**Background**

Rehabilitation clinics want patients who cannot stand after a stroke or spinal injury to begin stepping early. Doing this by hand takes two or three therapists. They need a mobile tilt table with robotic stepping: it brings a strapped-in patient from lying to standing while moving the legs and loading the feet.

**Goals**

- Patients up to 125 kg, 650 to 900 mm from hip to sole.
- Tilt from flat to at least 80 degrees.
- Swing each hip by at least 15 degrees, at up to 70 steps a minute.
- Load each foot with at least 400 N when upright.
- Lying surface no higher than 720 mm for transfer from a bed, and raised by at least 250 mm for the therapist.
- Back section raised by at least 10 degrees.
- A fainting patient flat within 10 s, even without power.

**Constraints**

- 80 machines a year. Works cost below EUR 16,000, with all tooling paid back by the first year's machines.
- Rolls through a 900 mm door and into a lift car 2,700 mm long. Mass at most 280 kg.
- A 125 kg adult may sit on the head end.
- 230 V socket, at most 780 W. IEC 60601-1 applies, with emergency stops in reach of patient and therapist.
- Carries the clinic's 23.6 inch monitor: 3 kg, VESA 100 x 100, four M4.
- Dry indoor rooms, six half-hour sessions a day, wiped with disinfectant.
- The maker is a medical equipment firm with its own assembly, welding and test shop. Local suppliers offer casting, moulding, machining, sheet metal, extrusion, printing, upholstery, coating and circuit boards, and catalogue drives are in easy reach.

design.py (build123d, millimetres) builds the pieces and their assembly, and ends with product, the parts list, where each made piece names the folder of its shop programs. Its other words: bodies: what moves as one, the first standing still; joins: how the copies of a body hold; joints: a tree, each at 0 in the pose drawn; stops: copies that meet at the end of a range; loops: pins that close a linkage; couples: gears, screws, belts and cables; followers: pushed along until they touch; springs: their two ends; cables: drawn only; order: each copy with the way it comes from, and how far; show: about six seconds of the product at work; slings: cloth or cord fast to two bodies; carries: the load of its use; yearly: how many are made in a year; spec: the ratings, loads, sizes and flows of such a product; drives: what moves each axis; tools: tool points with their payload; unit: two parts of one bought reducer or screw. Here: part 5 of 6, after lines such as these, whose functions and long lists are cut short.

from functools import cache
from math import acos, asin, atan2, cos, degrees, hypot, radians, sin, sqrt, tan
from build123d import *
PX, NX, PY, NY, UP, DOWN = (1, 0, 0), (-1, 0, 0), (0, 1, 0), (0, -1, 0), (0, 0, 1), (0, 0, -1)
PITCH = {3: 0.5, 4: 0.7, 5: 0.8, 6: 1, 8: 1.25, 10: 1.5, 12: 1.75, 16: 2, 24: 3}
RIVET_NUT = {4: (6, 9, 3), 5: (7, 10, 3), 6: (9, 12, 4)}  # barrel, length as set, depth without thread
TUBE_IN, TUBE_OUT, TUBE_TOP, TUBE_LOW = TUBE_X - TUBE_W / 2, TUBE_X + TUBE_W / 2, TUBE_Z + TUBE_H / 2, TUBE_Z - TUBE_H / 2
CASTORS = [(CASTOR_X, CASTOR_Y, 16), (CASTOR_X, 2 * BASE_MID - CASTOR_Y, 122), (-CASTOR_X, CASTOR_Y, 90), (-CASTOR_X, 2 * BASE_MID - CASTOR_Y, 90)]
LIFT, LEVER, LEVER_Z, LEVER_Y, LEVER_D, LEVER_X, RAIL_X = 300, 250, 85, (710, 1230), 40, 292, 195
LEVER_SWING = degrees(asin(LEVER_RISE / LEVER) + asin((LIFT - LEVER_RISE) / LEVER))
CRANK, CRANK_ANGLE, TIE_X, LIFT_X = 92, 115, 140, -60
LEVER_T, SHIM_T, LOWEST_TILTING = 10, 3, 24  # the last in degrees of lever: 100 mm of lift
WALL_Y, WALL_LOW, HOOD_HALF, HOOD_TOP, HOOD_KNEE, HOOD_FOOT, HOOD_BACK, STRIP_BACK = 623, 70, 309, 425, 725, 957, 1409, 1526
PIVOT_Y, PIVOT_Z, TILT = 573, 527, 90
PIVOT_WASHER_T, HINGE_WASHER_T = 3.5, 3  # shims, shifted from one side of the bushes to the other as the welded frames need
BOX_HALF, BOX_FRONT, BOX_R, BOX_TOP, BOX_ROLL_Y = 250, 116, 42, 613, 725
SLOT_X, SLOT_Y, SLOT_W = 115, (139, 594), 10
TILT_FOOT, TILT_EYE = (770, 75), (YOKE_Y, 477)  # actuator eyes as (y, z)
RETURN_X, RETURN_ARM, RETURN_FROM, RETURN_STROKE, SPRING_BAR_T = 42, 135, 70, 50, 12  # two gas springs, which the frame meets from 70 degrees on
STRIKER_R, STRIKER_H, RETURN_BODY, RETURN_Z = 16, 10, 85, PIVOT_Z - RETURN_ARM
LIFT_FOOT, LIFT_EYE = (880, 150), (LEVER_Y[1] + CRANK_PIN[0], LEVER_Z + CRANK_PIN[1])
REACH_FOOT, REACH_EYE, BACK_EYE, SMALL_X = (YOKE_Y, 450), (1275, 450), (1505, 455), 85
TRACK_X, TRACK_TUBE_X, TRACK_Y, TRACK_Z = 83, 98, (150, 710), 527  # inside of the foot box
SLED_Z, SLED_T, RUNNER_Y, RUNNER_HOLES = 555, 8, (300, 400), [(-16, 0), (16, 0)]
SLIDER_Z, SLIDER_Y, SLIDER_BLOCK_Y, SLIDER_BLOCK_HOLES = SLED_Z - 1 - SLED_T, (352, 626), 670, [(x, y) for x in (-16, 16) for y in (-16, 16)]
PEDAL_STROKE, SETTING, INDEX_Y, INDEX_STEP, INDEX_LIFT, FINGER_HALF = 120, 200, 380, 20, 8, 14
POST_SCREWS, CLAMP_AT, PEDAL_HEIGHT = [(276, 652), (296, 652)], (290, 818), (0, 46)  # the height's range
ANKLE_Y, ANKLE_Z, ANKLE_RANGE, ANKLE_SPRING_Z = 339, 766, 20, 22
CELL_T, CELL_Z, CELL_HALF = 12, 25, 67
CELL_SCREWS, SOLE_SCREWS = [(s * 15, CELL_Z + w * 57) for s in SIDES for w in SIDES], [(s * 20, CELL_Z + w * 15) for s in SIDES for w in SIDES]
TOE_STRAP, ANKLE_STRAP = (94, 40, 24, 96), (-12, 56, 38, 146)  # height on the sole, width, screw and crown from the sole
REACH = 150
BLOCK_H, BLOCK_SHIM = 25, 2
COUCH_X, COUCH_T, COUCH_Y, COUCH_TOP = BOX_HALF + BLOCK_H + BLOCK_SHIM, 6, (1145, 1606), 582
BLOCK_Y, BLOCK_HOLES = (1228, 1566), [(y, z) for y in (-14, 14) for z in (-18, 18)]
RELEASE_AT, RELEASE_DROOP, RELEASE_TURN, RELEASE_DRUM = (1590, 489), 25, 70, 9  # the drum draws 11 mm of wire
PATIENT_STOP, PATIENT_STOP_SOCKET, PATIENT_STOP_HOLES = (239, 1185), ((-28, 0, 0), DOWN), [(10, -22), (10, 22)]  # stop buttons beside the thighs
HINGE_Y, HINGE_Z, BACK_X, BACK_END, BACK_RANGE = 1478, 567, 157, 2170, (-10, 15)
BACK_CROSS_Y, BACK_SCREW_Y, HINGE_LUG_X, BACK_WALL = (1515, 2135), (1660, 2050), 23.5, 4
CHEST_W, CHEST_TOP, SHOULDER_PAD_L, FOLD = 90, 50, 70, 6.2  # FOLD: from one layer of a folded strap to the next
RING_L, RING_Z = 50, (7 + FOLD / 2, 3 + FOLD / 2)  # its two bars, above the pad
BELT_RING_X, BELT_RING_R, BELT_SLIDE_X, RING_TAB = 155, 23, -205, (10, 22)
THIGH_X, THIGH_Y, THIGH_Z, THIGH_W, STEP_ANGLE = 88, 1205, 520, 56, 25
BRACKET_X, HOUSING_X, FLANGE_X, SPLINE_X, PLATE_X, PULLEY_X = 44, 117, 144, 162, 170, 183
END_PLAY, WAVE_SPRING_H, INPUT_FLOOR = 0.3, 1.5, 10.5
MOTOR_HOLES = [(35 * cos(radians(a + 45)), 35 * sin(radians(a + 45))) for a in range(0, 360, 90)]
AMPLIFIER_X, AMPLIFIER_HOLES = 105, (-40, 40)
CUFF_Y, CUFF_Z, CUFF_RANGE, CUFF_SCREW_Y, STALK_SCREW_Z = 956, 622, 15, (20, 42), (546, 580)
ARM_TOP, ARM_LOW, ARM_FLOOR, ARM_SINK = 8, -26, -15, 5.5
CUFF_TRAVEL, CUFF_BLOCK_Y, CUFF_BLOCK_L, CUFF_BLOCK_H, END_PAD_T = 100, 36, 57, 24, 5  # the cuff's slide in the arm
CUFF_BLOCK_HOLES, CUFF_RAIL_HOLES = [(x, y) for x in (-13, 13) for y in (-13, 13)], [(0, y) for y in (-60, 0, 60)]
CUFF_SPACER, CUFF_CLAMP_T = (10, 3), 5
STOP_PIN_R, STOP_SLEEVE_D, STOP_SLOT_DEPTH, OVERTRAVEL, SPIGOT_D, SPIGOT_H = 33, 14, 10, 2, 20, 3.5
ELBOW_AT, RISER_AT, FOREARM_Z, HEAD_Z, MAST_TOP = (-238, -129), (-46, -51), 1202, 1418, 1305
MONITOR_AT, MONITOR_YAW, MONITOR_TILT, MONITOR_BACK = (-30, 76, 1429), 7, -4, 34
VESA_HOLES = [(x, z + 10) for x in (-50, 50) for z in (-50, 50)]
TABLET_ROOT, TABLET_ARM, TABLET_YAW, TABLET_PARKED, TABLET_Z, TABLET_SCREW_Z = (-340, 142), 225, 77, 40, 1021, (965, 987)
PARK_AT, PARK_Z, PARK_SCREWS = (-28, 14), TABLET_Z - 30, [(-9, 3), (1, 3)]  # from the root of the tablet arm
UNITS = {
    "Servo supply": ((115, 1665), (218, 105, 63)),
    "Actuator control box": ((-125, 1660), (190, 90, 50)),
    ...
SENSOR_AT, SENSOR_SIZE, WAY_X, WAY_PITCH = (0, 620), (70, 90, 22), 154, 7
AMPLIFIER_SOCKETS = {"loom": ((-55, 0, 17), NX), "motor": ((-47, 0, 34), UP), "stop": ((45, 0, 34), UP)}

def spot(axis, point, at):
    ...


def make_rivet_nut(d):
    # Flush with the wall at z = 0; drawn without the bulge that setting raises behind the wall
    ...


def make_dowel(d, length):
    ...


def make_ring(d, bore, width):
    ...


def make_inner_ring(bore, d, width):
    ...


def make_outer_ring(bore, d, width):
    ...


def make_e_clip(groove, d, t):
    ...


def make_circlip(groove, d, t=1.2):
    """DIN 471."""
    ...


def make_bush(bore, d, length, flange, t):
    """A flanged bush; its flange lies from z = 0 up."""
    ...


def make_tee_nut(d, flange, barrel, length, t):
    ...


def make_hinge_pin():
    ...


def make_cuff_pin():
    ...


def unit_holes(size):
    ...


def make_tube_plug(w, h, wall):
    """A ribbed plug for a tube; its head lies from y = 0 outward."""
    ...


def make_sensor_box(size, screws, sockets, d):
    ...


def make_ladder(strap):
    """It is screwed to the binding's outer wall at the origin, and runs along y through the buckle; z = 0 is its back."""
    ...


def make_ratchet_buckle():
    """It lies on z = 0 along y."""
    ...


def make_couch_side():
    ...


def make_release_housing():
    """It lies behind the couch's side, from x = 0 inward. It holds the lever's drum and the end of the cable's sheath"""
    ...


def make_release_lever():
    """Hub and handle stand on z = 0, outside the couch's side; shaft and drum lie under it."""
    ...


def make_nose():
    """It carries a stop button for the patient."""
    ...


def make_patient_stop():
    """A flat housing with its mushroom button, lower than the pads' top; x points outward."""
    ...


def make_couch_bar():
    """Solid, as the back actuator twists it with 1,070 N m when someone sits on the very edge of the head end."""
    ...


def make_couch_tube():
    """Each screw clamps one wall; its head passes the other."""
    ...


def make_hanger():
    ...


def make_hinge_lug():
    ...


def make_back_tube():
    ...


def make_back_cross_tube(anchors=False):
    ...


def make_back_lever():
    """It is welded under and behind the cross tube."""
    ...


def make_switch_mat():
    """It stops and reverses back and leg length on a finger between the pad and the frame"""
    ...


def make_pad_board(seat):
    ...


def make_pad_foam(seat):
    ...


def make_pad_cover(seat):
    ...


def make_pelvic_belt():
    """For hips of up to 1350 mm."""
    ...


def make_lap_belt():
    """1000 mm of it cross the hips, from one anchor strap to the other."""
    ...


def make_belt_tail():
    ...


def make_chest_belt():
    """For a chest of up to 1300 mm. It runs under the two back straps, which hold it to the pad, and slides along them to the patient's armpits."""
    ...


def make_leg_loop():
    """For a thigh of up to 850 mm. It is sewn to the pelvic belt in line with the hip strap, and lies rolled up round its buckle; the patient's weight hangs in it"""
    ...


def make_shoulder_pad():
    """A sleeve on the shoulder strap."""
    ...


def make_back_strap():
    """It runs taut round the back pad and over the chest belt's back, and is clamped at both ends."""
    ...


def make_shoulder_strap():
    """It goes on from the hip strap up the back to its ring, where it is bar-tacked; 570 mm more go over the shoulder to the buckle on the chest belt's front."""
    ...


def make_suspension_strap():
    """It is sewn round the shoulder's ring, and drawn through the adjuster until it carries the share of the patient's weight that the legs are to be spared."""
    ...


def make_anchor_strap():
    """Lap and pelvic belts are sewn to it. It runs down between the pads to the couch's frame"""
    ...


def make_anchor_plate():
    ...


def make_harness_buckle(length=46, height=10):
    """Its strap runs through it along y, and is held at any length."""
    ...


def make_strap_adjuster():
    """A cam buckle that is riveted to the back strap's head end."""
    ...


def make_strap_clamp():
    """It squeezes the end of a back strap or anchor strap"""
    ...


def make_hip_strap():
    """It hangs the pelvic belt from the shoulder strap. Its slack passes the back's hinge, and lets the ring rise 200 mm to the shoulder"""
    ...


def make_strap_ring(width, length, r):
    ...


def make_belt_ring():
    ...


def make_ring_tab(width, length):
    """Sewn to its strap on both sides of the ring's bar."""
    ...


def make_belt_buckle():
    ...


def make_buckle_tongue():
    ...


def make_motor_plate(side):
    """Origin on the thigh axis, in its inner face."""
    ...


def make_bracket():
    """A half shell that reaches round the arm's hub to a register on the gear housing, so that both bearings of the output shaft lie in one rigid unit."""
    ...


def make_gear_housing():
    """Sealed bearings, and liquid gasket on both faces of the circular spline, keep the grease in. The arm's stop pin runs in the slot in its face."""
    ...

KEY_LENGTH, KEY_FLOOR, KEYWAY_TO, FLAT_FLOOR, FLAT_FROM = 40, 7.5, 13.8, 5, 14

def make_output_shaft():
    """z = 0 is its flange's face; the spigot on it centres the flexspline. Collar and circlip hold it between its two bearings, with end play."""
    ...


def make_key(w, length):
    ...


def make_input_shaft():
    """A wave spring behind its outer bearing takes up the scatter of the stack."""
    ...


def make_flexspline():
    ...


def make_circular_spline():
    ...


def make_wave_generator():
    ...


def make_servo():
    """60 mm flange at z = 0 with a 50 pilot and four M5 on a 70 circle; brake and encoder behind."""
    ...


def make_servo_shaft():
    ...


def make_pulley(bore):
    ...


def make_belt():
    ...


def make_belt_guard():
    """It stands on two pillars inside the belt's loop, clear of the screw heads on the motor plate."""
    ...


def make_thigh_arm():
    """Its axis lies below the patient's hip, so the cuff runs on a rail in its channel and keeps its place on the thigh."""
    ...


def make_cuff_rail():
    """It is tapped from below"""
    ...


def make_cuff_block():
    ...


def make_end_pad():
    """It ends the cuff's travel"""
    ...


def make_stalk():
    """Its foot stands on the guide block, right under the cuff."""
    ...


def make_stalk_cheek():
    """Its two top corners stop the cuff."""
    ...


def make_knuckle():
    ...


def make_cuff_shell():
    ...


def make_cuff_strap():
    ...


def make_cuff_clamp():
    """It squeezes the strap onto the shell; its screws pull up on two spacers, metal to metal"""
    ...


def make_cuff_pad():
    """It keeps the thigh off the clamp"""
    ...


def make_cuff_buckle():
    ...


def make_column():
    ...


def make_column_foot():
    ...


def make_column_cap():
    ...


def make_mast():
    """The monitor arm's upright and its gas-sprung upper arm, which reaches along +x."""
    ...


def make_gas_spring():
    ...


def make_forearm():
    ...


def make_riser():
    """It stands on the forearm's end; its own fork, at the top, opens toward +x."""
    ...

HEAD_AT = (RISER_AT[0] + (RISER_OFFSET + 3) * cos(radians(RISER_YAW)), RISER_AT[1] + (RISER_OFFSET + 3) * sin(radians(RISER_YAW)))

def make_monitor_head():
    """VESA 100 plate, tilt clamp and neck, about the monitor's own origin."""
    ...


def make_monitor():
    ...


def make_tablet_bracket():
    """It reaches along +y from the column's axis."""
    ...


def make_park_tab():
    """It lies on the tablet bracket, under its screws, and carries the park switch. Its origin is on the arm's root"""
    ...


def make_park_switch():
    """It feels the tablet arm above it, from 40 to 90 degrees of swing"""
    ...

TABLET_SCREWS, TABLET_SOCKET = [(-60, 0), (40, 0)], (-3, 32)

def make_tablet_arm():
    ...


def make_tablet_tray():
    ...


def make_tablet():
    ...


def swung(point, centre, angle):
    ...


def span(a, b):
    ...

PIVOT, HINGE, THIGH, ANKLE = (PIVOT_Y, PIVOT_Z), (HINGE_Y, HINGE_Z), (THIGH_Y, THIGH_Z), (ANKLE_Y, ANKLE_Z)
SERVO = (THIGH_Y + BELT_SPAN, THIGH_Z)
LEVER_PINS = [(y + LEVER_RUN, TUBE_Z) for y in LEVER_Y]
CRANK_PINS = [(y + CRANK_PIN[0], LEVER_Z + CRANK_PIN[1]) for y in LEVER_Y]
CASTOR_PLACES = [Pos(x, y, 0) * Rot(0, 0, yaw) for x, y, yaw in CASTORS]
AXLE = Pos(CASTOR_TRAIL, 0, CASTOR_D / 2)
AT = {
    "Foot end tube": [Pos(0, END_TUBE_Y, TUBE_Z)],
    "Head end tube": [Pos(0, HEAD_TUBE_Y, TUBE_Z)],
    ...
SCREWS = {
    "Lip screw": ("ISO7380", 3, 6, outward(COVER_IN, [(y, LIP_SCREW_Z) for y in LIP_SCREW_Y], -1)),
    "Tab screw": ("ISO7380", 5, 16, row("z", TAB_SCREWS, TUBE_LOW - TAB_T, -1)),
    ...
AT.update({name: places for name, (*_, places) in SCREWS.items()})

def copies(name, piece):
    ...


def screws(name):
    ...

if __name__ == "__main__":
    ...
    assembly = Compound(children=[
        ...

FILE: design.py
        *copies("Ratchet buckle", make_ratchet_buckle()),  # Ratchet buckle
        *copies("Toe ladder", make_ladder(TOE_STRAP)),  # Toe ladder
        *copies("Ankle ladder", make_ladder(ANKLE_STRAP)),  # Ankle ladder
        *copies("Couch side", make_couch_side()),  # Couch side
        *copies("Couch nose", make_nose()),  # Couch nose
        *copies("Patient stop button", make_patient_stop()),  # Patient stop button
        *copies("Front couch bar", make_couch_bar()),  # Front couch bar
        *copies("Rear couch tube", make_couch_tube()),  # Rear couch tube
        *copies("Hanger", make_hanger()),  # Hanger
        *copies("Hinge lug", make_hinge_lug()),  # Hinge lug
        *copies("Hinge bush", make_bush(12.05, 14.05, 7, 20, 1)),  # Hinge bush
        *copies("Hinge washer", make_ring(18, 12.1, HINGE_WASHER_T)),  # Hinge washer
        *copies("Hinge pin", make_hinge_pin()),  # Hinge pin
        *copies("Hinge clip", make_e_clip(9, 18.5, 1.1)),  # Hinge clip
        *copies("Release housing", make_release_housing()),  # Release housing
        *copies("Release lever", make_release_lever()),  # Release lever
        *copies("Back tube", make_back_tube()),  # Back tube
        *copies("Back tube plug", make_tube_plug(30, 30, BACK_WALL)),  # Back tube plug
        *copies("Back cross tube", make_back_cross_tube(anchors=True)),  # Back cross tube
        *copies("Back head tube", make_back_cross_tube()),  # Back head tube
        *copies("Back lever", make_back_lever()),  # Back lever
        *copies("Seat board", make_pad_board(seat=True)),  # Seat board
        *copies("Seat foam", make_pad_foam(seat=True)),  # Seat foam
        *copies("Seat cover", make_pad_cover(seat=True)),  # Seat cover
        *copies("Back board", make_pad_board(seat=False)),  # Back board
        *copies("Back foam", make_pad_foam(seat=False)),  # Back foam
        *copies("Back cover", make_pad_cover(seat=False)),  # Back cover
        *copies("Seat nut", make_tee_nut(6, 19, 7.5, 9, 1.5)),  # Seat nut
        *copies("Back nut", make_tee_nut(6, 19, 7.5, 9, 1.5)),  # Back nut
        *copies("Switch mat", make_switch_mat()),  # Switch mat
        *copies("Pelvic belt", make_pelvic_belt()),  # Pelvic belt
        *copies("Lap belt", make_lap_belt()),  # Lap belt
        *copies("Belt tail", make_belt_tail()),  # Belt tail
        *copies("Belt buckle", make_belt_buckle()),  # Belt buckle
        *copies("Buckle tongue", make_buckle_tongue()),  # Buckle tongue
        *copies("Belt ring", make_belt_ring()),  # Belt ring
        *copies("Ring tab", make_ring_tab(*RING_TAB)),  # Ring tab
        *copies("Belt slide", make_strap_ring(56, FOLD, 3)),  # Belt slide
        *copies("Chest belt", make_chest_belt()),  # Chest belt
        *copies("Hip strap", make_hip_strap()),  # Hip strap
        *copies("Leg loop", make_leg_loop()),  # Leg loop
        *copies("Anchor strap", make_anchor_strap()),  # Anchor strap
        *copies("Anchor plate", make_anchor_plate()),  # Anchor plate
        *copies("Strap clamp", make_strap_clamp()),  # Strap clamp
        *copies("Harness nut", make_rivet_nut(6)),  # Harness nut
        *copies("Shoulder pad", make_shoulder_pad()),  # Shoulder pad
        *copies("Strap ring", make_strap_ring(54.4, RING_L, 2.5)),  # Strap ring
        *copies("Shoulder strap", make_shoulder_strap()),  # Shoulder strap
        *copies("Back strap", make_back_strap()),  # Back strap
        *copies("Suspension strap", make_suspension_strap()),  # Suspension strap
        *copies("Strap adjuster", make_strap_adjuster()),  # Strap adjuster
        *copies("Harness buckle", make_harness_buckle()),  # Harness buckle
        *copies("Right motor plate", make_motor_plate(1)),  # Right motor plate
        *copies("Left motor plate", make_motor_plate(-1)),  # Left motor plate
        *copies("Support bracket", make_bracket()),  # Support bracket
        *copies("Gear housing", make_gear_housing()),  # Gear housing
        *copies("Output shaft", make_output_shaft()),  # Output shaft
        *copies("Key", make_key(6, KEY_LENGTH)),  # Key
        *copies("Input key", make_key(4, 10)),  # Input key
        *copies("Input clip", make_e_clip(9, 18.5, 1.1)),  # Input clip
        *copies("Output circlip", make_circlip(16.2, 20.8, 1)),  # Output circlip
        *copies("Wave spring", make_ring(27.6, 22, WAVE_SPRING_H)),  # Wave spring
        *copies("Input shaft", make_input_shaft()),  # Input shaft
        *copies("Flexspline", make_flexspline()),  # Flexspline
        *copies("Circular spline", make_circular_spline()),  # Circular spline
        *copies("Wave generator", make_wave_generator()),  # Wave generator
        *copies("Output bearing inner", make_inner_ring(25, 47, 12)),  # Output bearing inner
        *copies("Output bearing outer", make_outer_ring(25, 47, 12)),  # Output bearing outer
        *copies("Support bearing inner", make_inner_ring(17, 35, 10)),  # Support bearing inner
        *copies("Support bearing outer", make_outer_ring(17, 35, 10)),  # Support bearing outer
        *copies("Input bearing inner", make_inner_ring(12, 28, 8)),  # Input bearing inner
        *copies("Input bearing outer", make_outer_ring(12, 28, 8)),  # Input bearing outer
        *copies("Pilot bearing inner", make_inner_ring(8, 16, 5)),  # Pilot bearing inner
        *copies("Pilot bearing outer", make_outer_ring(8, 16, 5)),  # Pilot bearing outer
        *copies("Servo motor", make_servo()),  # Servo motor
        *copies("Servo shaft", make_servo_shaft()),  # Servo shaft
        *copies("Motor pulley", make_pulley(14)),  # Motor pulley
        *copies("Input pulley", make_pulley(12)),  # Input pulley
        *copies("Toothed belt", make_belt()),  # Toothed belt
        *copies("Belt guard", make_belt_guard()),  # Belt guard
        *copies("Servo amplifier", make_sensor_box((110, 46, 34), [(u, 0) for u in AMPLIFIER_HOLES], AMPLIFIER_SOCKETS, 12)),  # Servo amplifier
        *copies("Thigh arm", make_thigh_arm()),  # Thigh arm
        *copies("Stop pin", make_dowel(10, 30)),  # Stop pin
        *copies("Stop sleeve", make_ring(STOP_SLEEVE_D, 9.7, 9)),  # Stop sleeve
        *copies("Cuff rail", make_cuff_rail()),  # Cuff rail
        *copies("Cuff block", make_cuff_block()),  # Cuff block
        *copies("End pad", make_end_pad()),  # End pad
        *copies("Cuff stalk", make_stalk()),  # Cuff stalk
        *copies("Stalk cheek", make_stalk_cheek()),  # Stalk cheek
        *copies("Cuff pin", make_cuff_pin()),  # Cuff pin
        *copies("Cuff clip", make_e_clip(6, 12, 0.7)),  # Cuff clip
        *copies("Friction washer", make_ring(16, 8.4, 0.5)),  # Friction washer
        *copies("Cuff knuckle", make_knuckle()),  # Cuff knuckle
        *copies("Cuff shell", make_cuff_shell()),  # Cuff shell
        *copies("Cuff strap", make_cuff_strap()),  # Cuff strap
        *copies("Cuff spacer", make_ring(CUFF_SPACER[0], 5.3, CUFF_SPACER[1])),  # Cuff spacer
        *copies("Cuff clamp", make_cuff_clamp()),  # Cuff clamp
        *copies("Cuff pad", make_cuff_pad()),  # Cuff pad
        *copies("Cuff buckle", make_cuff_buckle()),  # Cuff buckle
        *copies("Column", make_column()),  # Column
        *copies("Column foot", make_column_foot()),  # Column foot
        *copies("Column cap", make_column_cap()),  # Column cap
        *copies("Column nut", make_rivet_nut(5)),  # Column nut
        *copies("Monitor mast", make_mast()),  # Monitor mast
        *copies("Mast gas spring", make_gas_spring()),  # Mast gas spring
        *copies("Monitor forearm", make_forearm()),  # Monitor forearm
        *copies("Monitor riser", make_riser()),  # Monitor riser
        *copies("Monitor head", make_monitor_head()),  # Monitor head
        *copies("Monitor", make_monitor()),  # Monitor
        *copies("Tablet bracket", make_tablet_bracket()),  # Tablet bracket
        *copies("Park tab", make_park_tab()),  # Park tab
        *copies("Park switch", make_park_switch()),  # Park switch
        *copies("Tablet arm", make_tablet_arm()),  # Tablet arm
        *copies("Tablet tray", make_tablet_tray()),  # Tablet tray
        *copies("Tablet", make_tablet()),  # Tablet
        *screws("Lip screw"),  # Lip screw
        *screws("Tab screw"),  # Tab screw
        *screws("Plate screw"),  # Plate screw
        *screws("Deck screw"),  # Deck screw
        *screws("Tray screw"),  # Tray screw
        *screws("Tray side screw"),  # Tray side screw
        *screws("Unit screw"),  # Unit screw
        *screws("Board screw"),  # Board screw
        *screws("Bond screw"),  # Bond screw
        *screws("Saddle screw"),  # Saddle screw
        *screws("Bulkhead screw"),  # Bulkhead screw
        *screws("Buffer screw"),  # Buffer screw
        *screws("Hood screw"),  # Hood screw
        *screws("Strip screw"),  # Strip screw
        *screws("Rest screw"),  # Rest screw
        *screws("Floor screw"),  # Floor screw
        *screws("Sensor screw"),  # Sensor screw
        *screws("Inclinometer screw"),  # Inclinometer screw
        *screws("Lid screw"),  # Lid screw
        *screws("Handle screw"),  # Handle screw
        *screws("Handle stud"),  # Handle stud
        *screws("Guide screw"),  # Guide screw
        *screws("Block screw"),  # Block screw
        *screws("Rail screw"),  # Rail screw
        *screws("Setting stop"),  # Setting stop
        *screws("Carriage screw"),  # Carriage screw
        *screws("Slider screw"),  # Slider screw
        *screws("Post screw"),  # Post screw
        *screws("Blade screw"),  # Blade screw
        *screws("Spacer bolt"),  # Spacer bolt
        *screws("Cell screw"),  # Cell screw
        *screws("Sole screw"),  # Sole screw
        *screws("Strap screw"),  # Strap screw
        *screws("Ladder screw"),  # Ladder screw
        *screws("Seat screw"),  # Seat screw
        *screws("Front seat screw"),  # Front seat screw
        *screws("Release screw"),  # Release screw
        *screws("Back screw"),  # Back screw
        *screws("Harness screw"),  # Harness screw
        *screws("Anchor screw"),  # Anchor screw
        *screws("Patient stop screw"),  # Patient stop screw
        *screws("Drive screw"),  # Drive screw
        *screws("Front drive screw"),  # Front drive screw
        *screws("Support screw"),  # Support screw
        *screws("Amplifier screw"),  # Amplifier screw
        *screws("Spline screw"),  # Spline screw
        *screws("Cup screw"),  # Cup screw
        *screws("Motor screw"),  # Motor screw
        *screws("Guard screw"),  # Guard screw
        *screws("Motor set screw"),  # Motor set screw
        *screws("Input set screw"),  # Input set screw
        *screws("Arm set screw"),  # Arm set screw
        *screws("Cuff rail screw"),  # Cuff rail screw
        *screws("Stalk bolt"),  # Stalk bolt
        *screws("Stalk screw"),  # Stalk screw
        *screws("Cuff screw"),  # Cuff screw
        *screws("Column bolt"),  # Column bolt
        *screws("Mast screw"),  # Mast screw
        *screws("VESA screw"),  # VESA screw
        *screws("Bracket screw"),  # Bracket screw
        *screws("Park screw"),  # Park screw
        *screws("Tablet screw"),  # Tablet screw
    ])


# ---------------------------------------------------------------- the product

def every(*names):
    return [f"{name}-{k + 1}" for name in names for k in range(len(AT[name]))]


def some(name, *numbers):
    return [f"{name}-{k}" for k in numbers]


def share(k, parts, *names):
    """The k-th of so many equal shares of each piece's copies."""
    return [c for name in names for c in every(name)[k * len(AT[name]) // parts:(k + 1) * len(AT[name]) // parts]]


def made(material, finish, *names, **more):
    return {name: {"folder": name.lower().replace(" ", "_"), "material": material, "finish": finish, **more} for name in names}


def bought(what, finish, grams=None, *names, **more):
    """Parts of a bought unit; grams is the mass of each."""
    return {name: {"bought": what, "finish": finish, **({"grams": grams} if grams else {}), **more} for name in names}


def threads(axis, points, d, start, end, male=False, pitch=None):
    return [{"male": male, "d": d, "pitch": pitch or PITCH[d], "from": spot(axis, p, start), "to": spot(axis, p, end)} for p in points]


S235, S355, DC01, ALUMINIUM, STAINLESS = "mild steel S235", "structural steel S355", "steel DC01", "aluminium 6061-T6", "stainless steel 304"
WHITE, BLACK, ZINC, ANODISED, WEBBING = "white paint", "black paint", "zinc steel", "aluminium", "#151517 fabric"
ORIGIN = [(0, 0)]
CASTOR = "twin-wheel castor 125 mm with brake, M12 stem, 150 kg"
REDUCER = "strain wave reducer set, size 25, ratio 100"  # 85 across, bolt circles of 75 and 30; M4 and M5 in eight holes each
SERVO_MOTOR = "servo motor 48 V 400 W, 1.27 N m, 3000 rpm, with 1.5 N m spring brake and 17-bit multi-turn absolute encoder"
MONITOR_ARM = "monitor arm with gas spring and friction pivots, VESA 100"
INDEX_PLUNGER = "cam-action index plunger M16 x 1.5 with 8 mm pin, spring-loaded, with lever"
LOCK_PLUNGER = "index plunger M16 x 1.5 with hardened 8 mm pin and rest position"
PEDAL_GUIDE, COUCH_GUIDE = "profile rail size 20 with two short blocks and a long one (EGR20, EGH20SA, EGH20CA)", "roller guide rail size 15 with blocks (SGR15N)"
RETURN_SPRING = "gas spring with threaded body M24 x 1.5, 50 mm stroke, 1500 N"
CUFF_GUIDE = "profile rail size 15, tapped from below, with one block (EGR15T, EGH15CA)"
ACTUATORS = {"Lift": (10, 115, 3300, 700), "Tilt": (15, 240, 4500, 1300), "Leg length": (4, 150, 1700, 550), "Back": (10, 50, 2900, 450)}  # kN, stroke, grams of case and rod

PIECES = {
    **made(S235, WHITE, "Foot end tube", "Head end tube", "Right side tube", "Left side tube", "Middle tube", "Deck bar", "Castor socket", "Pin sleeve", "Cover tab", "Head cover tab", "Backing plate", "Base cable bar",
           "Platform rail", "Front tube", "Cross tube", "Bearer", "Strut", "Leg", "Leg boss", "Rail cable bar", "Saddle pad", "Tilt foot lug", "Lift lug",
           "Right beam", "Left beam", "Pivot boss", "Bow", "Toe tube", "Yoke", "Tail bar", "Right track tube", "Left track tube", "Striker bar", "Buffer lug", "Yoke spring lug", "Tilt lug", "Leg length lug", "Lid tab", "Rocker web",
           "Couch side", "Couch nose", "Hinge lug", "Anchor plate", "Column", "Column foot", "Column cap"),
    **made(S355, WHITE, "Spring bar", "Rocker", "Front couch bar", "Rear couch tube", "Hanger", "Back tube", "Back cross tube", "Back head tube", "Back lever"),
    **made(DC01, WHITE, "Foot end cover", "Head end cover", "Bulkhead", "Hood", "Right cheek", "Left cheek", "Deck strip", "Foot box floor", "Foot box lid", "Lid skirt", "Park tab"),
    **made("aluminium 6063-T6", WHITE, "Side cover"),
    **made(STAINLESS, "stainless steel", "Foot plate", "Head deck", "Cuff shell", "Cuff clamp"),
    **made("galvanised steel DX51D", ZINC, "Electrical tray", "Tray side"),
    **made(S355, BLACK, "Lever tube", "Lever arm", "Collar", "Crank", "Lift crank", "Lever cable bar", "Tie rod", "Curved rest", "Rest foot"),
    **made(S355, ZINC, "Pedal carriage", "Pedal slider", "Slider head", "Slider tab", "Slider spring lug", "Right blade", "Left blade", "Strap clamp"),
    **made(S235, "blackened steel", "Tongue", "Ankle block", "Saddle"),
    **made(DC01, ZINC, "Block shim"),
    **made("steel C45", ZINC, "Lever pin", "Pivot pin", "Hinge pin", "Ankle pin", "Cuff pin"),
    **made("alloy steel 42CrMo4", ZINC, "Eye pin"),
    **made("alloy steel 42CrMo4", "blackened steel", "Output shaft", "Input shaft"),
    **made(ALUMINIUM, ANODISED, "Handle", "Inner post bar", "Right post bar", "Left post bar", "Sole clamp", "Right motor plate", "Left motor plate", "Support bracket", "Gear housing", "Thigh arm", "Cuff stalk", "Stalk cheek", "Cuff knuckle"),
    **made("aluminium 5052-H32", ANODISED, "Tablet tray"),
    **made("acetal (POM)", "black plastic", "Ankle bush"),
    **made("PETG", "#8a8a8e plastic", "Belt guard"),
    **made("rubber NR", "black rubber", "Rest pad", "End pad"),
    **made("foam", "black rubber", "Sole", "Cuff pad"),
    **made("spring steel", "blackened steel", "Pedal spring"),
    **made("free-cutting steel 11SMnPb30", "blackened steel", "Spring seat"),
    **made("plywood", "beech", "Seat board", "Back board"),
    **made("foam", "#e6e0c8 plastic", "Seat foam", "Back foam"),
    **made("leather", "#6b6b70 plastic", "Seat cover", "Back cover"),
    **made("fabric", WEBBING, "Toe strap", "Ankle strap", "Cuff strap", "Pelvic belt", "Lap belt", "Belt tail", "Chest belt", "Shoulder pad", "Shoulder strap", "Back strap", "Suspension strap", "Hip strap", "Leg loop", "Anchor strap", "Ring tab"),
    **made("FR4", "green plastic", "Controller board"),

    **{name: {"bought": f"{standard} M{d}x{length}", "finish": ZINC} for name, (standard, d, length, _) in SCREWS.items()},
    **{f"{name} bearing {ring}": {"bought": f"BEARING {size}"} for name, size in (("Output", 6005), ("Support", 6003), ("Input", 6001), ("Pilot", 688)) for ring in ("inner", "outer")},
    **{name: {"bought": "DIN6799 9"} for name in ("Eye clip", "Hinge clip", "Ankle clip", "Input clip")},
    "Cuff clip": {"bought": "DIN6799 6"},
    "Friction washer": {"bought": "DIN137 M8"},
    "Spacer nut": {"bought": "ISO7040 M8"},
    "Cell nut": {"bought": "CLINCH M5"},
    **{name: {"bought": "CLINCH M4"} for name in ("Hood nut", "Tray side nut")},
    "Guide pin": {"bought": "ISO2338 8x16"},
    "Stop pin": {"bought": "ISO2338 10x30"},
    **{name: {"bought": f"knurled rivet nut M{d} with flush head", "finish": ZINC, "material": "cold-heading steel C10C", "threads": threads("z", ORIGIN, d, -RIVET_NUT[d][2], -RIVET_NUT[d][1])}
       for d, names in {4: ("Strip nut", "Bond nut"), 5: ("Tab nut", "Plate nut", "Tray nut", "Bulkhead nut", "Beam nut", "Column nut"), 6: ("Buffer nut", "Harness nut")}.items() for name in names},
    **bought("ribbed plug for a 36 mm hole", "black plastic", None, "Pivot cap", material="LDPE"),
    **bought("ribbed plug for tube 60 x 30 x 3", "white plastic", None, "Beam plug", material="LDPE"),
    **bought("ribbed plug for tube 30 x 30 x 4", "white plastic", None, "Back tube plug", material="LDPE"),
    "Earth stud": {"bought": "STUD M4x12"},
    "Earth nut": {"bought": "ISO4032 M4"},
    "Board standoff": {"bought": "STANDOFF M3x8"},
    **bought("circlip DIN 471 20 x 1.2", "blackened steel", None, "Lever circlip", material="spring steel", flexible=True),
    **bought("circlip DIN 471 25 x 1.2", "blackened steel", None, "Pivot circlip", material="spring steel", flexible=True),
    **bought("circlip DIN 471 17 x 1", "blackened steel", None, "Output circlip", material="spring steel", flexible=True),
    **bought("wave spring washer 28 x 22 for bearing preload, 3 high, 60 N at 1.5", "blackened steel", 1, "Wave spring", material="spring steel"),
    **bought("parallel key DIN 6885 A 6 x 6 x 40", "steel", None, "Key", material="steel C45"),
    **bought("parallel key DIN 6885 A 4 x 4 x 10", "steel", None, "Input key", material="steel C45"),
    **bought("PTFE-lined flanged bush 20 x 23 x 11.5", "bronze", None, "Lever bush", material="phosphor bronze"),
    **bought("PTFE-lined flanged bush 25 x 28 x 16.5", "bronze", None, "Pivot bush", material="phosphor bronze"),
    **bought("PTFE-lined flanged bush 12 x 14 x 7", "bronze", None, "Hinge bush", material="phosphor bronze"),
    **bought("PTFE-lined bush 12 x 14 x 20", "bronze", None, "Tie rod bush", material="phosphor bronze"),
    **bought("PTFE-lined flanged bush 40 x 44 x 30, in halves", "bronze", None, "Saddle liner", material="phosphor bronze"),
    **bought("shim washer DIN 988 20 x 28, 3 thick or as the frames need", "steel", None, "Lever shim", material="steel DC01"),
    **bought("shim washer DIN 988 25 x 35, 3.5 thick or as the frames need", "steel", None, "Pivot washer", material="steel DC01"),
    **bought("shim washer DIN 988 12 x 18, 3 thick or as the frames need", "steel", None, "Hinge washer", material="steel DC01"),
    **bought("polyurethane sleeve 10 x 14, 90 Shore A", "black rubber", None, "Stop sleeve", material="TPU"),
    **bought("T-nut M6", ZINC, 5, "Seat nut", "Back nut", threads=threads("z", ORIGIN, 6, 1.5, -9)),
    **bought("T-nut M5", ZINC, 3, "Strap nut", threads=threads("z", ORIGIN, 5, 1.5, -4)),
    **bought(CASTOR, ZINC, 130, "Castor stem", threads=threads("z", ORIGIN, 12, 0, 30, True)),
    **bought(CASTOR, "#d9d9dc plastic", 330, "Castor body", "Castor wheels"),
    **bought(CASTOR, "#4a4d57 plastic", 90, "Castor tyre"),
    **{f"{name} actuator{part}": {"bought": f"linear actuator 24 V {force} kN, {travel} mm stroke, self-locking worm and lead screw, Hall encoder and limit switches" + ", damped quick release" * (name == "Tilt"),
                                  "finish": finish, "grams": grams} for name, (force, travel, case, rod) in ACTUATORS.items() for part, finish, grams in (("", "#3a3a3e plastic", case), (" rod", "stainless steel", rod))},
    **bought("rubber buffer 40 x 20, M6 stud", "black rubber", 45, "Pedal buffer", threads=threads("z", ORIGIN, 6, 0, -12, True)),
    **bought("rubber buffer 40 x 20 with steel sleeve for M6", "black rubber", 40, "Buffer"),
    **bought(RETURN_SPRING, "blackened steel", 220, "Return spring", threads=threads("z", ORIGIN, 24, 0, -RETURN_BODY, True, 1.5)),
    **bought(RETURN_SPRING, "steel", 95, "Return spring rod"),
    **bought("lock nut M24 x 1.5", ZINC, 35, "Return spring nut", threads=threads("z", ORIGIN, 24, 0, 10, pitch=1.5)),
    **bought("hardened rest button with domed head, M6 stud", "blackened steel", 22, "Striker", threads=threads("z", ORIGIN, 6, 0, -8, True)),
    **bought("self-adhesive cable trunking 30 x 25", "black plastic", None, "Cable duct", material="PVC"),
    **bought("grommet 20 x 12", "black rubber", None, "Grommet", material="rubber EPDM"),
    **bought("grommet 25 x 22 for a 9 mm wall", "black rubber", None, "Column grommet", material="rubber EPDM"),
    **bought("grommet 16 x 11 for a 5 mm wall", "black rubber", None, "Track grommet", material="rubber EPDM"),
    **bought("grommet 35 x 31 for a 4 mm wall", "black rubber", None, "Yoke grommet", material="rubber EPDM"),
    **bought("grommet 30 x 26 for a 6 mm wall", "black rubber", None, "Exit grommet", material="rubber EPDM"),
    **bought("split cable entry, eleven ways, with strain relief, snap-in", "black rubber", None, "Cable entry", material="rubber EPDM"),
    **bought("safety edge 10 x 10, 24 V, self-adhesive, with end resistor", "black rubber", None, "Left safety edge", material="rubber EPDM"),
    **bought("safety edge 10 x 10, 24 V, self-adhesive, with a lead at each end", "black rubber", None, "Right safety edge", "Rear safety edge", material="rubber EPDM"),
    **bought("safety edge 10 x 10, light grey, 24 V, self-adhesive, with a lead at each end", "#e4e4e6 plastic", None, "Front safety edge", material="rubber EPDM"),
    **bought("switch mat 280 x 100 x 5, 24 V, self-adhesive, trips at 10 N", "#6b6b70 plastic", 120, "Switch mat", material="PVC"),
    **bought(COUCH_GUIDE, BLACK, 1100, "Couch guide"),
    **bought(COUCH_GUIDE, BLACK, 160, "Couch guide block", threads=threads("x", BLOCK_HOLES, 5, BLOCK_H, 18.1)),
    **bought(PEDAL_GUIDE, "steel", 1170, "Pedal rail"),
    **bought(PEDAL_GUIDE, "steel", 150, "Carriage block", threads=threads("z", RUNNER_HOLES, 5, SLED_Z - TRACK_Z, SLED_Z - TRACK_Z - 8)),
    **bought(PEDAL_GUIDE, "steel", 240, "Slider block", threads=threads("z", SLIDER_BLOCK_HOLES, 5, SLED_Z - TRACK_Z, SLED_Z - TRACK_Z - 8)),
    **bought(CUFF_GUIDE, "steel", 195, "Cuff rail", threads=threads("z", CUFF_RAIL_HOLES, 5, 0, 8)),
    **bought(CUFF_GUIDE, "steel", 150, "Cuff block", threads=threads("z", CUFF_BLOCK_HOLES, 4, CUFF_BLOCK_H, CUFF_BLOCK_H - 7)),
    **bought("spacer ring 10 x 5.3 x 3", "stainless steel", None, "Cuff spacer", material=STAINLESS),
    **bought(INDEX_PLUNGER, "stainless steel", 70, "Index body", threads=threads("z", ORIGIN, 16, SLED_T, 0, True, 1.5)),
    **bought(INDEX_PLUNGER, "stainless steel", 30, "Index pin", "Index knob"),
    **bought(INDEX_PLUNGER, "black plastic", 6, "Index grip"),
    **bought("adjustable clamp lever M8 x 47", "black plastic", 110, "Clamp lever", threads=threads("z", ORIGIN, 8, 0, -47, True)),
    **bought("die spring ISO 10243 25 x 51, medium load, 116 N/mm", "blackened steel", 65, "Ankle spring", material="spring steel"),
    **bought("Bowden lever with drum, return spring and sheath abutment, 11 mm of pull", "black plastic", 22, "Release lever"),
    **bought("Bowden lever with drum, return spring and sheath abutment, 11 mm of pull", ZINC, 40, "Release housing"),
    **bought(LOCK_PLUNGER, "stainless steel", 70, "Lock plunger", threads=threads("z", ORIGIN, 16, 0, -8, True, 1.5)),
    **bought("panel nut M16 x 1.5", "stainless steel", 6, "Plunger nut", threads=threads("z", ORIGIN, 16, 0, 5, pitch=1.5)),
    **bought(LOCK_PLUNGER, "black plastic", 10, "Plunger knob"),
    **bought("double-ended planar load cell 150 kg", ANODISED, 220, "Load cell", threads=threads("y", SOLE_SCREWS, 6, CELL_T, 1)),
    **bought("moulded snowboard binding, base without highback", "white plastic", None, "Binding", material="PA6-GF30"),
    **bought("ratchet buckle for 20 mm ladder strap", "white plastic", 22, "Ratchet buckle"),
    **bought("ladder strap 20 mm, short", "white plastic", None, "Toe ladder", material="TPU"),
    **bought("ladder strap 20 mm, long", "white plastic", None, "Ankle ladder", material="TPU"),
    **bought("push-button belt buckle 50 mm", "black plastic", 90, "Belt buckle"),
    **bought("push-button belt buckle 50 mm", "stainless steel", 60, "Buckle tongue"),
    **bought("cam buckle 40 mm", "black plastic", 8, "Cuff buckle"),
    **bought("webbing ring 50 mm, square", "stainless steel", 25, "Strap ring"),
    **bought("webbing ring 50 mm, round", "stainless steel", 14, "Belt ring"),
    **bought("webbing slide 50 mm", "stainless steel", 14, "Belt slide"),
    **bought("cam buckle 50 mm with two rivets, steel, 4 kN", "black paint", 70, "Strap adjuster"),
    **bought("quick-release harness buckle 50 mm with length adjuster, aluminium, 4 kN", "black paint", 60, "Harness buckle"),
    **bought(REDUCER, "steel", 70, "Flexspline"),
    **bought(REDUCER, "steel", 200, "Circular spline"),
    **bought(REDUCER, "steel", 150, "Wave generator"),
    **bought(SERVO_MOTOR, BLACK, 1790, "Servo motor", threads=threads("z", MOTOR_HOLES, 5, 0, -10)),
    **bought(SERVO_MOTOR, "steel", 110, "Servo shaft"),
    **bought("toothed pulley HTD 5M, 24 teeth, bore 14", ANODISED, 70, "Motor pulley", threads=threads("x", [(0, 4)], 4, 15, 7)),
    **bought("toothed pulley HTD 5M, 24 teeth, bore 12", ANODISED, 72, "Input pulley", threads=threads("x", [(0, 4)], 4, 15, 6)),
    **bought("toothed belt HTD 5M-400, 15 wide", "black rubber", 25, "Toothed belt", material="rubber CR"),
    **bought("servo drive 48 V 10 A, 30 A peak, CAN, safe torque off, brake output, braking resistor, socket for a stop button", BLACK, 300, "Servo amplifier", threads=threads("z", [(u, 0) for u in AMPLIFIER_HOLES], 4, 0, 8)),
    **bought("two-channel load cell amplifier 24 V, CAN", ANODISED, 140, "Load cell amplifier", threads=threads("z", unit_holes(SENSOR_SIZE), 4, 0, 8)),
    **bought("inclinometer 24 V, CAN", "black plastic", 50, "Inclinometer"),
    **{name: {"bought": what, "finish": finish, "grams": grams, "threads": threads("z", unit_holes(UNITS[name][1]), 4, 0, 8)} for name, what, finish, grams in (
        ("Servo supply", "medical power supply 230 V to 48 V 1000 W, enclosed, with plugged terminals", ZINC, 1570),
        ("Actuator control box", "actuator control box 230 V to 24 V 200 W, four channels, with charger", "#c8c8cc plastic", 1100),
        ("Battery", "sealed lead battery pack 24 V 1.3 Ah for emergency lowering, fused", "#c8c8cc plastic", 1400),
        ("Logic supply", "medical power supply 230 V to 24 V 100 W, enclosed, with plugged terminals", ZINC, 300),
        ("Computer", "fanless mini PC 24 V 30 W", BLACK, 800),
        ("Safety relay", "two-channel safety relay 24 V with 25 A contactor and two 15 A branch fuses", "#e0b820 plastic", 300),
        ("Actuator contactor", "two force-guided contactors in series, 24 V coils, four poles of 16 A, 230 V AC and 24 V DC", "#c8c8cc plastic", 380))},
    **bought("mains inlet IEC 60320 C14 with switch, two fuses and medical filter, 250 V 10 A, snap-in, with insulating boot", "black plastic", 90, "Mains inlet"),
    **bought("emergency stop button 22 mm, two NC contacts, snap-in", "#c0281e plastic", 45, "Column stop button", "Housing stop button"),
    **bought("emergency stop button in flat housing, two NC contacts, with socket", "#c0281e plastic", 120, "Patient stop button", threads=threads("z", PATIENT_STOP_HOLES, 4, 0, 8)),
    **bought("handset socket and plug, 12 poles, snap-in", "black plastic", 45, "Handset plug"),
    **bought("hold-to-run handset, four pairs of keys and an emergency stop button, with magnet and 2 m coiled lead", "#c8c8cc plastic", 190, "Handset"),
    **bought(MONITOR_ARM, WHITE, 1500, "Monitor mast"),
    **bought(MONITOR_ARM, "black plastic", 150, "Mast gas spring"),
    **bought(MONITOR_ARM, WHITE, 520, "Monitor forearm", "Monitor riser"),
    **bought(MONITOR_ARM, BLACK, 420, "Monitor head"),
    **bought("monitor 23.6 inch 24 V 25 W, VESA 100", "#202024 plastic", 3000, "Monitor", threads=threads("y", VESA_HOLES, 4, -MONITOR_BACK, 10 - MONITOR_BACK)),
    **bought("tablet arm with friction pivot", WHITE, 130, "Tablet bracket"),
    **bought("tablet arm with friction pivot", WHITE, 450, "Tablet arm"),
    **bought("inductive proximity switch 24 V, flat, 4 mm range on all metals", "black plastic", 15, "Park switch", threads=threads("x", PARK_SCREWS, 3, -8, -2)),
    **bought("touch panel 10 inch 24 V 8 W", "black plastic", 600, "Tablet", threads=threads("z", TABLET_SCREWS, 4, 0, 7)),
}

BODIES = {
    "base": every("Foot end tube"),
    **{name: share(k, 2, "Lever tube", "Lever arm", "Lever bush", "Collar") + cranks for k, (name, cranks) in enumerate((
        ("front lever", some("Crank", 1, 2) + some("Eye pin", 1) + some("Eye clip", 1)), ("rear lever", some("Crank", 3, 4) + every("Lift crank", "Lever cable bar") + some("Eye pin", 2, 3) + some("Eye clip", 2, 3))))},
    "tie rod": every("Tie rod", "Tie rod bush"),

    "platform": every("Platform rail", "Front tube", "Cross tube", "Bearer", "Strut", "Leg", "Leg boss", "Pivot bush", "Cable duct", "Tilt foot lug", "Lift lug", "Rail cable bar", "Saddle", "Saddle liner", "Saddle pad", "Saddle screw",
                      "Bulkhead", "Bulkhead screw", "Bulkhead nut", "Buffer", "Buffer nut", "Buffer screw", "Hood", "Hood nut", "Hood screw", "Right cheek", "Left cheek", "Deck strip", "Strip nut", "Strip screw",
                      "Right safety edge", "Left safety edge", "Front safety edge", "Rear safety edge", "Spring bar", "Return spring", "Return spring nut",
                      "Curved rest", "Rest foot", "Rest pad", "Rest screw", "Handset plug", "Handset", "Housing stop button") + some("Bond screw", 2) + some("Eye pin", 4, 5) + some("Eye clip", 4, 5),
    **{f"{name.lower()} {part}": every(f"{name} actuator{piece}") for name in ("Lift", "Tilt", "Back") for part, piece in (("case", ""), ("rod", " rod"))},
    "frame": every("Right beam", "Left beam", "Pivot boss", "Pivot pin", "Pivot washer", "Pivot circlip", "Pivot cap", "Bow", "Toe tube", "Yoke", "Tail bar", "Right track tube", "Left track tube", "Tilt lug", "Leg length lug", "Foot box floor", "Floor screw", "Striker", "Striker bar",
                   "Foot box lid", "Lid skirt", "Lid tab", "Lid screw", "Handle", "Handle screw", "Handle stud", "Beam nut", "Beam plug", "Couch guide", "Guide screw", "Load cell amplifier", "Sensor screw", "Inclinometer", "Inclinometer screw", "Pedal rail", "Rail screw",
                   "Buffer lug", "Pedal buffer", "Yoke spring lug", "Track grommet", "Yoke grommet", "Leg length actuator") + some("Bond screw", 3) + some("Eye pin", 6, 7) + some("Eye clip", 6, 7),
    "couch": every("Couch side", "Couch nose", "Patient stop button", "Patient stop screw", "Front couch bar", "Rear couch tube", "Hanger", "Hinge lug", "Hinge pin", "Hinge washer", "Hinge clip", "Release housing", "Release screw", "Couch guide block", "Block shim", "Block screw", "Seat board", "Seat foam", "Seat cover", "Seat nut",
                   "Seat screw", "Front seat screw", "Pelvic belt", "Lap belt", "Belt tail", "Belt buckle", "Buckle tongue", "Belt ring", "Ring tab", "Belt slide", "Leg loop", "Anchor strap", "Anchor plate", "Anchor screw",
                   "Right motor plate", "Left motor plate", "Support bracket", "Gear housing", "Circular spline", "Output bearing outer", "Support bearing outer", "Input bearing outer", "Servo motor", "Toothed belt",
                   "Belt guard", "Guard screw", "Servo amplifier", "Amplifier screw", "Drive screw", "Front drive screw", "Support screw", "Wave spring", "Spline screw", "Motor screw", "Leg length actuator rod") + some("Strap clamp", 5, 6) + some("Harness buckle", 3, 4) + some("Eye pin", 8, 9) + some("Eye clip", 8, 9),
    "back": every("Back tube", "Back tube plug", "Back cross tube", "Back head tube", "Back lever", "Hinge bush", "Back board", "Back foam", "Back cover", "Back nut", "Switch mat", "Back screw", "Harness nut", "Harness screw",
                  "Hip strap", "Chest belt", "Shoulder pad", "Strap ring", "Shoulder strap", "Back strap", "Suspension strap", "Strap adjuster") + some("Harness buckle", 1, 2) + some("Strap clamp", 1, 2, 3, 4) + some("Eye pin", 10) + some("Eye clip", 10),
    **{f"{side} {body}": share(k, 2, *names) for k, side in enumerate(("right", "left")) for body, names in {
        "thigh": ("Thigh arm", "Stop pin", "Stop sleeve", "Output shaft", "Output circlip", "Key", "Arm set screw", "Flexspline", "Cup screw", "Output bearing inner", "Support bearing inner", "Pilot bearing outer", "Cuff rail", "Cuff rail screw", "End pad"),
        "stalk": ("Cuff block", "Cuff stalk", "Stalk bolt", "Stalk cheek", "Stalk screw", "Cuff pin", "Cuff clip", "Friction washer"),
        "reducer input": ("Input shaft", "Input key", "Input clip", "Wave generator", "Input bearing inner", "Pilot bearing inner", "Input pulley", "Input set screw"),
        "return rod": ("Return spring rod",),
        "rotor": ("Servo shaft", "Motor pulley", "Motor set screw"),
        "cuff": ("Cuff knuckle", "Cuff shell", "Cuff strap", "Cuff spacer", "Cuff clamp", "Cuff pad", "Cuff buckle", "Cuff screw"),
        "slider": ("Pedal slider", "Slider head", "Slider tab", "Slider block", "Slider screw", "Setting stop", "Slider spring lug", "Pedal spring"),
        "index": ("Index pin", "Index knob", "Index grip"),
        "pedal": ("Pedal carriage", "Carriage block", "Carriage screw", "Index body", "Blade screw", "Inner post bar", "Guide pin", "Post screw", "Clamp lever"),
        "tongue": ("Tongue", "Ankle block", "Ankle bush", "Ankle spring"),
        "foot": ("Rocker", "Rocker web", "Ankle pin", "Ankle clip", "Spacer bolt", "Spacer nut", "Lock plunger", "Plunger knob", "Plunger nut", "Load cell", "Cell nut", "Cell screw", "Binding", "Sole clamp", "Sole screw", "Sole",
                 "Toe strap", "Ankle strap", "Strap nut", "Strap screw", "Ratchet buckle", "Toe ladder", "Ankle ladder", "Ladder screw"),
    }.items()},
    **{f"castor {k + 1}": share(k, 4, "Castor body") for k in range(4)},
    **{f"castor wheel {k + 1}": share(k, 4, "Castor wheels", "Castor tyre") for k in range(4)},
    "release lever": every("Release lever"),
    "monitor forearm": every("Monitor forearm"),
    "monitor riser": every("Monitor riser"),
    "monitor": every("Monitor head", "Monitor", "VESA screw"),
    "tablet": every("Tablet arm", "Tablet tray", "Tablet", "Tablet screw"),
}
BODIES["right pedal"] += every("Right blade", "Right post bar")
BODIES["left pedal"] += every("Left blade", "Left post bar")
for k, body in enumerate(("right tongue", "left tongue", "right foot", "left foot")):
    BODIES[body] += share(k, 4, "Spring seat")


def join(how, first, *others):
    """Joins each copy of the first piece to its share of the others' copies, taken in turn."""
    a, b = every(first) if isinstance(first, str) else first, [c for o in others for c in (every(o) if isinstance(o, str) else o)]
    n = max(len(a), len(b))
    return [[a[k * len(a) // n], b[k * len(b) // n], how] for k in range(n)]


SIDE_TUBES, BEAMS, TRACK_TUBES, COUCH_BEARERS = ("Right side tube", "Left side tube"), ("Right beam", "Left beam"), ("Right track tube", "Left track tube"), ("Front couch bar", "Rear couch tube")

# Frames are MIG welded in jigs, sockets and bosses in their chamfers and ground flush; covers are TIG stitched inside and dressed.
JOINS = [j for first, *others in [
    ("Foot end tube", *SIDE_TUBES), ("Head end tube", *SIDE_TUBES), ("Middle tube", *SIDE_TUBES), ("Deck bar", "Middle tube"), ("Castor socket", *SIDE_TUBES), ("Pin sleeve", *SIDE_TUBES), ("Backing plate", "Foot end tube"), ("Base cable bar", *SIDE_TUBES),
    ("Cover tab", "Foot end cover"), ("Head cover tab", "Head end cover"),
    ("Lever arm", "Lever tube"), ("Collar", "Lever tube"), ("Crank", "Lever tube"), ("Lift crank", some("Lever tube", 2)), ("Lever cable bar", some("Lever arm", 3, 4)), ("Rail cable bar", some("Platform rail", 1, 2, 1, 2)),
    ("Platform rail", "Front tube"), ("Platform rail", "Cross tube"), ("Strut", "Front tube"), ("Strut", "Platform rail"), ("Strut", "Leg"), ("Spring bar", "Strut"), ("Leg", "Platform rail"), ("Leg boss", "Leg"), ("Saddle pad", "Platform rail"),
    (some("Bearer", 1), "Platform rail"), (some("Bearer", 2), "Platform rail"), ("Tilt foot lug", "Cross tube"), ("Lift lug", "Cross tube"), ("Hood", "Right cheek", "Left cheek"), ("Curved rest", "Rest foot"),
    ("Yoke", *BEAMS), ("Tail bar", *BEAMS), ("Bow", *BEAMS), ("Pivot boss", *BEAMS), ("Toe tube", "Bow"), ("Toe tube", *TRACK_TUBES), ("Yoke", *TRACK_TUBES), ("Buffer lug", *TRACK_TUBES), ("Striker bar", *TRACK_TUBES), ("Tilt lug", "Yoke"), ("Leg length lug", "Yoke"),
    ("Yoke spring lug", "Yoke"), ("Slider spring lug", "Pedal slider"),
    ("Lid skirt", "Foot box lid"), ("Lid tab", "Lid skirt"), ("Pedal carriage", "Right blade", "Left blade"), ("Slider tab", "Pedal slider"), (some("Slider tab", 1, 3), "Slider head"), ("Tongue", "Ankle block"), ("Rocker web", "Rocker"),
    ("Couch side", "Front couch bar"), ("Couch side", "Rear couch tube"), ("Couch nose", "Couch side"), ("Hanger", "Front couch bar"), ("Hinge lug", "Rear couch tube"), ("Anchor plate", "Rear couch tube"),
    ("Back cross tube", "Back tube"), ("Back head tube", "Back tube"), ("Back lever", "Back cross tube"), ("Column foot", "Column"), ("Column cap", "Column"),
] for j in join("weld", first, *others)] + [j for first, *others in [
    ("Lever bush", "Lever arm"), ("Tie rod bush", "Tie rod"), ("Pivot bush", "Leg boss"), ("Hinge bush", "Back tube"), ("Ankle bush", "Ankle block"), ("Spring seat", "Ankle block", "Rocker"), ("Cell nut", "Rocker"), ("Hood nut", "Bulkhead"), ("Pivot cap", "Pivot boss"), ("Beam plug", *BEAMS), ("Back tube plug", "Back tube"), ("Board standoff", "Electrical tray"), ("Earth stud", "Electrical tray", "Head end cover"),
    ("Tray side nut", "Tray side"), ("Guide pin", "Right post bar", "Left post bar"), ("Stop pin", "Thigh arm"), ("Stop sleeve", "Stop pin"),
    ("Seat nut", "Seat board"), ("Back nut", "Back board"), ("Input bearing inner", "Input shaft"), ("Pilot bearing inner", "Input shaft"), ("Output bearing outer", "Gear housing"), ("Support bearing outer", "Support bracket"),
] for j in join("press", first, *others)] + [j for first, *others in [
    ("Tab nut", "Foot end tube", "Head end tube"), ("Plate nut", "Foot end tube"), ("Tray nut", "Middle tube", "Head end tube"), ("Bond nut", "Head end tube"), (some("Bulkhead nut", 1, 2, 3, 4), "Front tube"),
    (some("Bulkhead nut", 5, 6), "Strut"), ("Buffer nut", "Front tube"), ("Strip nut", some("Bearer", 2)), ("Beam nut", *BEAMS), ("Harness nut", "Back cross tube"), ("Column nut", "Column"),
] for j in join("crimp", first, *others)] + [j for first, *others in [
    ("Lever circlip", "Lever pin"), ("Pivot circlip", "Pivot pin"), ("Output circlip", "Output shaft"), ("Mains inlet", "Head end cover"), ("Column stop button", "Column"), ("Housing stop button", "Left cheek"), ("Handset plug", "Left cheek"),
    ("Grommet", "Electrical tray"), ("Cable entry", "Tray side"), ("Track grommet", "Right track tube"), ("Column grommet", "Foot end tube"), ("Yoke grommet", "Yoke"), ("Exit grommet", "Column"),
] for j in join("snap", first, *others)] + [j for first, *others in [
    ("Saddle liner", "Saddle"), ("Cable duct", "Leg"), ("Rest pad", "Curved rest"), ("Hood", "Right safety edge", "Left safety edge"), ("Front safety edge", "Front tube"), ("Rear safety edge", "Deck strip"),
    ("Sole", "Binding"), ("Cuff pad", "Cuff clamp"), ("End pad", "Thigh arm"), ("Switch mat", "Back board"),
    ("Seat foam", "Seat board"), ("Seat cover", "Seat board"), ("Back foam", "Back board"), ("Back cover", "Back board"),
] for j in join("glue", first, *others)] + [j for first, *others in [
    ("Hip strap", "Pelvic belt"), ("Hip strap", "Shoulder strap"), ("Belt tail", "Lap belt"), ("Belt buckle", "Lap belt"), ("Shoulder pad", "Shoulder strap"),
    ("Anchor strap", "Lap belt"), ("Anchor strap", "Pelvic belt"), ("Leg loop", "Pelvic belt"), ("Ring tab", "Lap belt"), ("Strap adjuster", "Back strap"), ("Strap adjuster", "Suspension strap"),
    ("Harness buckle", "Shoulder strap", "Leg loop"), (some("Harness buckle", 1, 2), "Chest belt"),
    ("Cuff buckle", "Cuff strap"), (some("Ratchet buckle", 1, 3), "Toe strap"), (some("Ratchet buckle", 2, 4), "Ankle strap"),
] for j in join("sew", first, *others)] + join("rests", "Chest belt", "Back cover") + join("magnet", "Handset", "Left cheek")


def hinge(name, on_body, moves, at, axis=PX, **more):
    return {"name": name, "type": "hinge", "on": on_body, "moves": moves, "at": at, "axis": axis, **more}


def slide(name, on_body, moves, at, axis, travel, **more):
    return {"name": name, "type": "slide", "on": on_body, "moves": moves, "at": at, "axis": axis, "range": travel, **more}


def actuator_joints(name, on_body, x, foot, eye, ends):
    """The case swings on its rear eye, and the rod slides in it between the eye's two end places."""
    length = span(foot, eye)
    way = (0, (eye[0] - foot[0]) / length, (eye[1] - foot[1]) / length)
    return [hinge(f"{name} actuator swing", on_body, f"{name} case", (x, *foot)), slide(f"{name} actuator", f"{name} case", f"{name} rod", (x, *eye), way, [round(span(foot, p) - length, 2) for p in ends])]


JOINTS = [
    # The control box runs lift and tilt only while the park switch finds the tablet swung out of the left pedal's way.
    hinge("lift", "base", "front lever", (LEVER_X, *LEVER_PINS[0]), NX, range=[0, round(LEVER_SWING, 1)], after={"tablet swing": TABLET_PARKED}),
    hinge("platform", "front lever", "platform", (RAIL_X, LEVER_Y[0], LEVER_Z)),
    hinge("rear lever", "base", "rear lever", (LEVER_X, *LEVER_PINS[1]), NX),
    hinge("tie rod", "front lever", "tie rod", (TIE_X, *CRANK_PINS[0])),
    *actuator_joints("lift", "platform", LIFT_X, LIFT_FOOT, LIFT_EYE, (LIFT_EYE, swung(LIFT_EYE, (LEVER_Y[1], LEVER_Z), -LEVER_SWING))),
    # The control box tilts only once the platform is 100 mm up, and lowers it no further while the frame is tilted: so feet and pedals stay clear of the base.
    hinge("tilt", "platform", "frame", (RAIL_X, *PIVOT), range=[0, TILT], after={"lift": LOWEST_TILTING, "tablet swing": TABLET_PARKED}),
    *actuator_joints("tilt", "platform", 0, TILT_FOOT, TILT_EYE, (TILT_EYE, swung(TILT_EYE, PIVOT, TILT))),
    slide("leg length", "frame", "couch", (BOX_HALF + 14, BLOCK_Y[0], PIVOT_Z), PY, [-REACH, 0]),
    # The control box keeps the back pad 5 mm above the beams' ends: it goes down to -10 degrees at the longest leg length, and to -4 at the shortest.
    hinge("back", "couch", "back", (BACK_X, *HINGE), range=list(BACK_RANGE), after={"leg length": 0}),
    *actuator_joints("back", "couch", SMALL_X, REACH_EYE, BACK_EYE, [swung(BACK_EYE, HINGE, a) for a in BACK_RANGE]),
    hinge("release", "couch", "release lever", (COUCH_X, *RELEASE_AT), NX, range=[0, RELEASE_TURN], holds_by="hand"),
    *[joint for k, (side, s) in enumerate((("right", 1), ("left", -1)), 1) for joint in (
        slide(f"{side} return spring", "platform", f"{side} return rod", (s * RETURN_X, WALL_Y + 12, RETURN_Z), PY, [0, RETURN_STROKE]),
        hinge(f"{side} thigh", "couch", f"{side} thigh", (s * (HOUSING_X + 8), *THIGH), NX, range=[0, STEP_ANGLE]),
        hinge(f"{side} reducer input", "couch", f"{side} reducer input", (s * (PLATE_X + 6), *THIGH), NX),
        hinge(f"{side} rotor", "couch", f"{side} rotor", (s * PLATE_X, *SERVO), NX),
        slide(f"{side} cuff slide", f"{side} thigh", f"{side} stalk", (s * THIGH_X, CUFF_Y + CUFF_BLOCK_Y, THIGH_Z + ARM_FLOOR + 8), PY, [0, CUFF_TRAVEL], holds_by="load"),
        hinge(f"{side} cuff", f"{side} stalk", f"{side} cuff", (s * THIGH_X, CUFF_Y, CUFF_Z), range=[-CUFF_RANGE, CUFF_RANGE], holds_by=[f"Friction washer-{k}", f"Cuff knuckle-{k}"]),
        slide(f"{side} pedal", "frame", f"{side} slider", (s * TRACK_X, SLIDER_BLOCK_Y, TRACK_Z + 10), PY, [-PEDAL_STROKE, 0]),
        slide(f"{side} pedal setting", f"{side} slider", f"{side} pedal", (s * TRACK_X, RUNNER_Y[1], TRACK_Z + 10), PY, [0, SETTING], after={f"{side} index": INDEX_LIFT}, holds_by=[f"Index pin-{k}", f"Pedal slider-{k}"]),
        slide(f"{side} index", f"{side} pedal", f"{side} index", (s * SLOT_X, INDEX_Y, SLED_Z), UP, [0, INDEX_LIFT], holds_by=[f"Index pin-{k}", f"Index body-{k}"]),
        slide(f"{side} pedal height", f"{side} pedal", f"{side} tongue", (s * SLOT_X, *CLAMP_AT), UP, list(PEDAL_HEIGHT), holds_by=[f"Inner post bar-{k}", f"Tongue-{k}"]),
        hinge(f"{side} ankle", f"{side} tongue", f"{side} foot", (s * SLOT_X, *ANKLE), range=[-ANKLE_RANGE, ANKLE_RANGE]))],
    *[joint for k, (x, y, yaw) in enumerate(CASTORS, 1) for joint in (
        hinge(f"castor {k} swivel", "base", f"castor {k}", (x, y, TUBE_LOW - 20), UP),
        hinge(f"castor wheel {k}", f"castor {k}", f"castor wheel {k}", tuple((CASTOR_PLACES[k - 1] * AXLE).position), (-sin(radians(yaw)), cos(radians(yaw)), 0)))],
    hinge("monitor elbow", "base", "monitor forearm", (*ELBOW_AT, FOREARM_Z), UP, range=[-189, 2], holds_by=["Monitor mast-1", "Monitor forearm-1"]),
    hinge("monitor wrist", "monitor forearm", "monitor riser", (*RISER_AT, FOREARM_Z), UP, range=[-101, 2], holds_by=["Monitor forearm-1", "Monitor riser-1"]),
    hinge("monitor pan", "monitor riser", "monitor", (*HEAD_AT, HEAD_Z), UP, range=[-148, 2], holds_by=["Monitor riser-1", "Monitor head-1"]),
    hinge("tablet swing", "base", "tablet", (*TABLET_ROOT, TABLET_Z), UP, range=[-102, 128], holds_by=["Tablet bracket-1", "Tablet arm-1"]),
]

LOOPS = [{"between": bodies, "at": (x, *at), "axis": PX} for bodies, x, at in (
    (["rear lever", "platform"], RAIL_X, (LEVER_Y[1], LEVER_Z)), (["tie rod", "rear lever"], TIE_X, CRANK_PINS[1]), (["lift rod", "rear lever"], LIFT_X, LIFT_EYE),
    (["tilt rod", "frame"], 0, TILT_EYE), (["back rod", "back"], SMALL_X, BACK_EYE))]
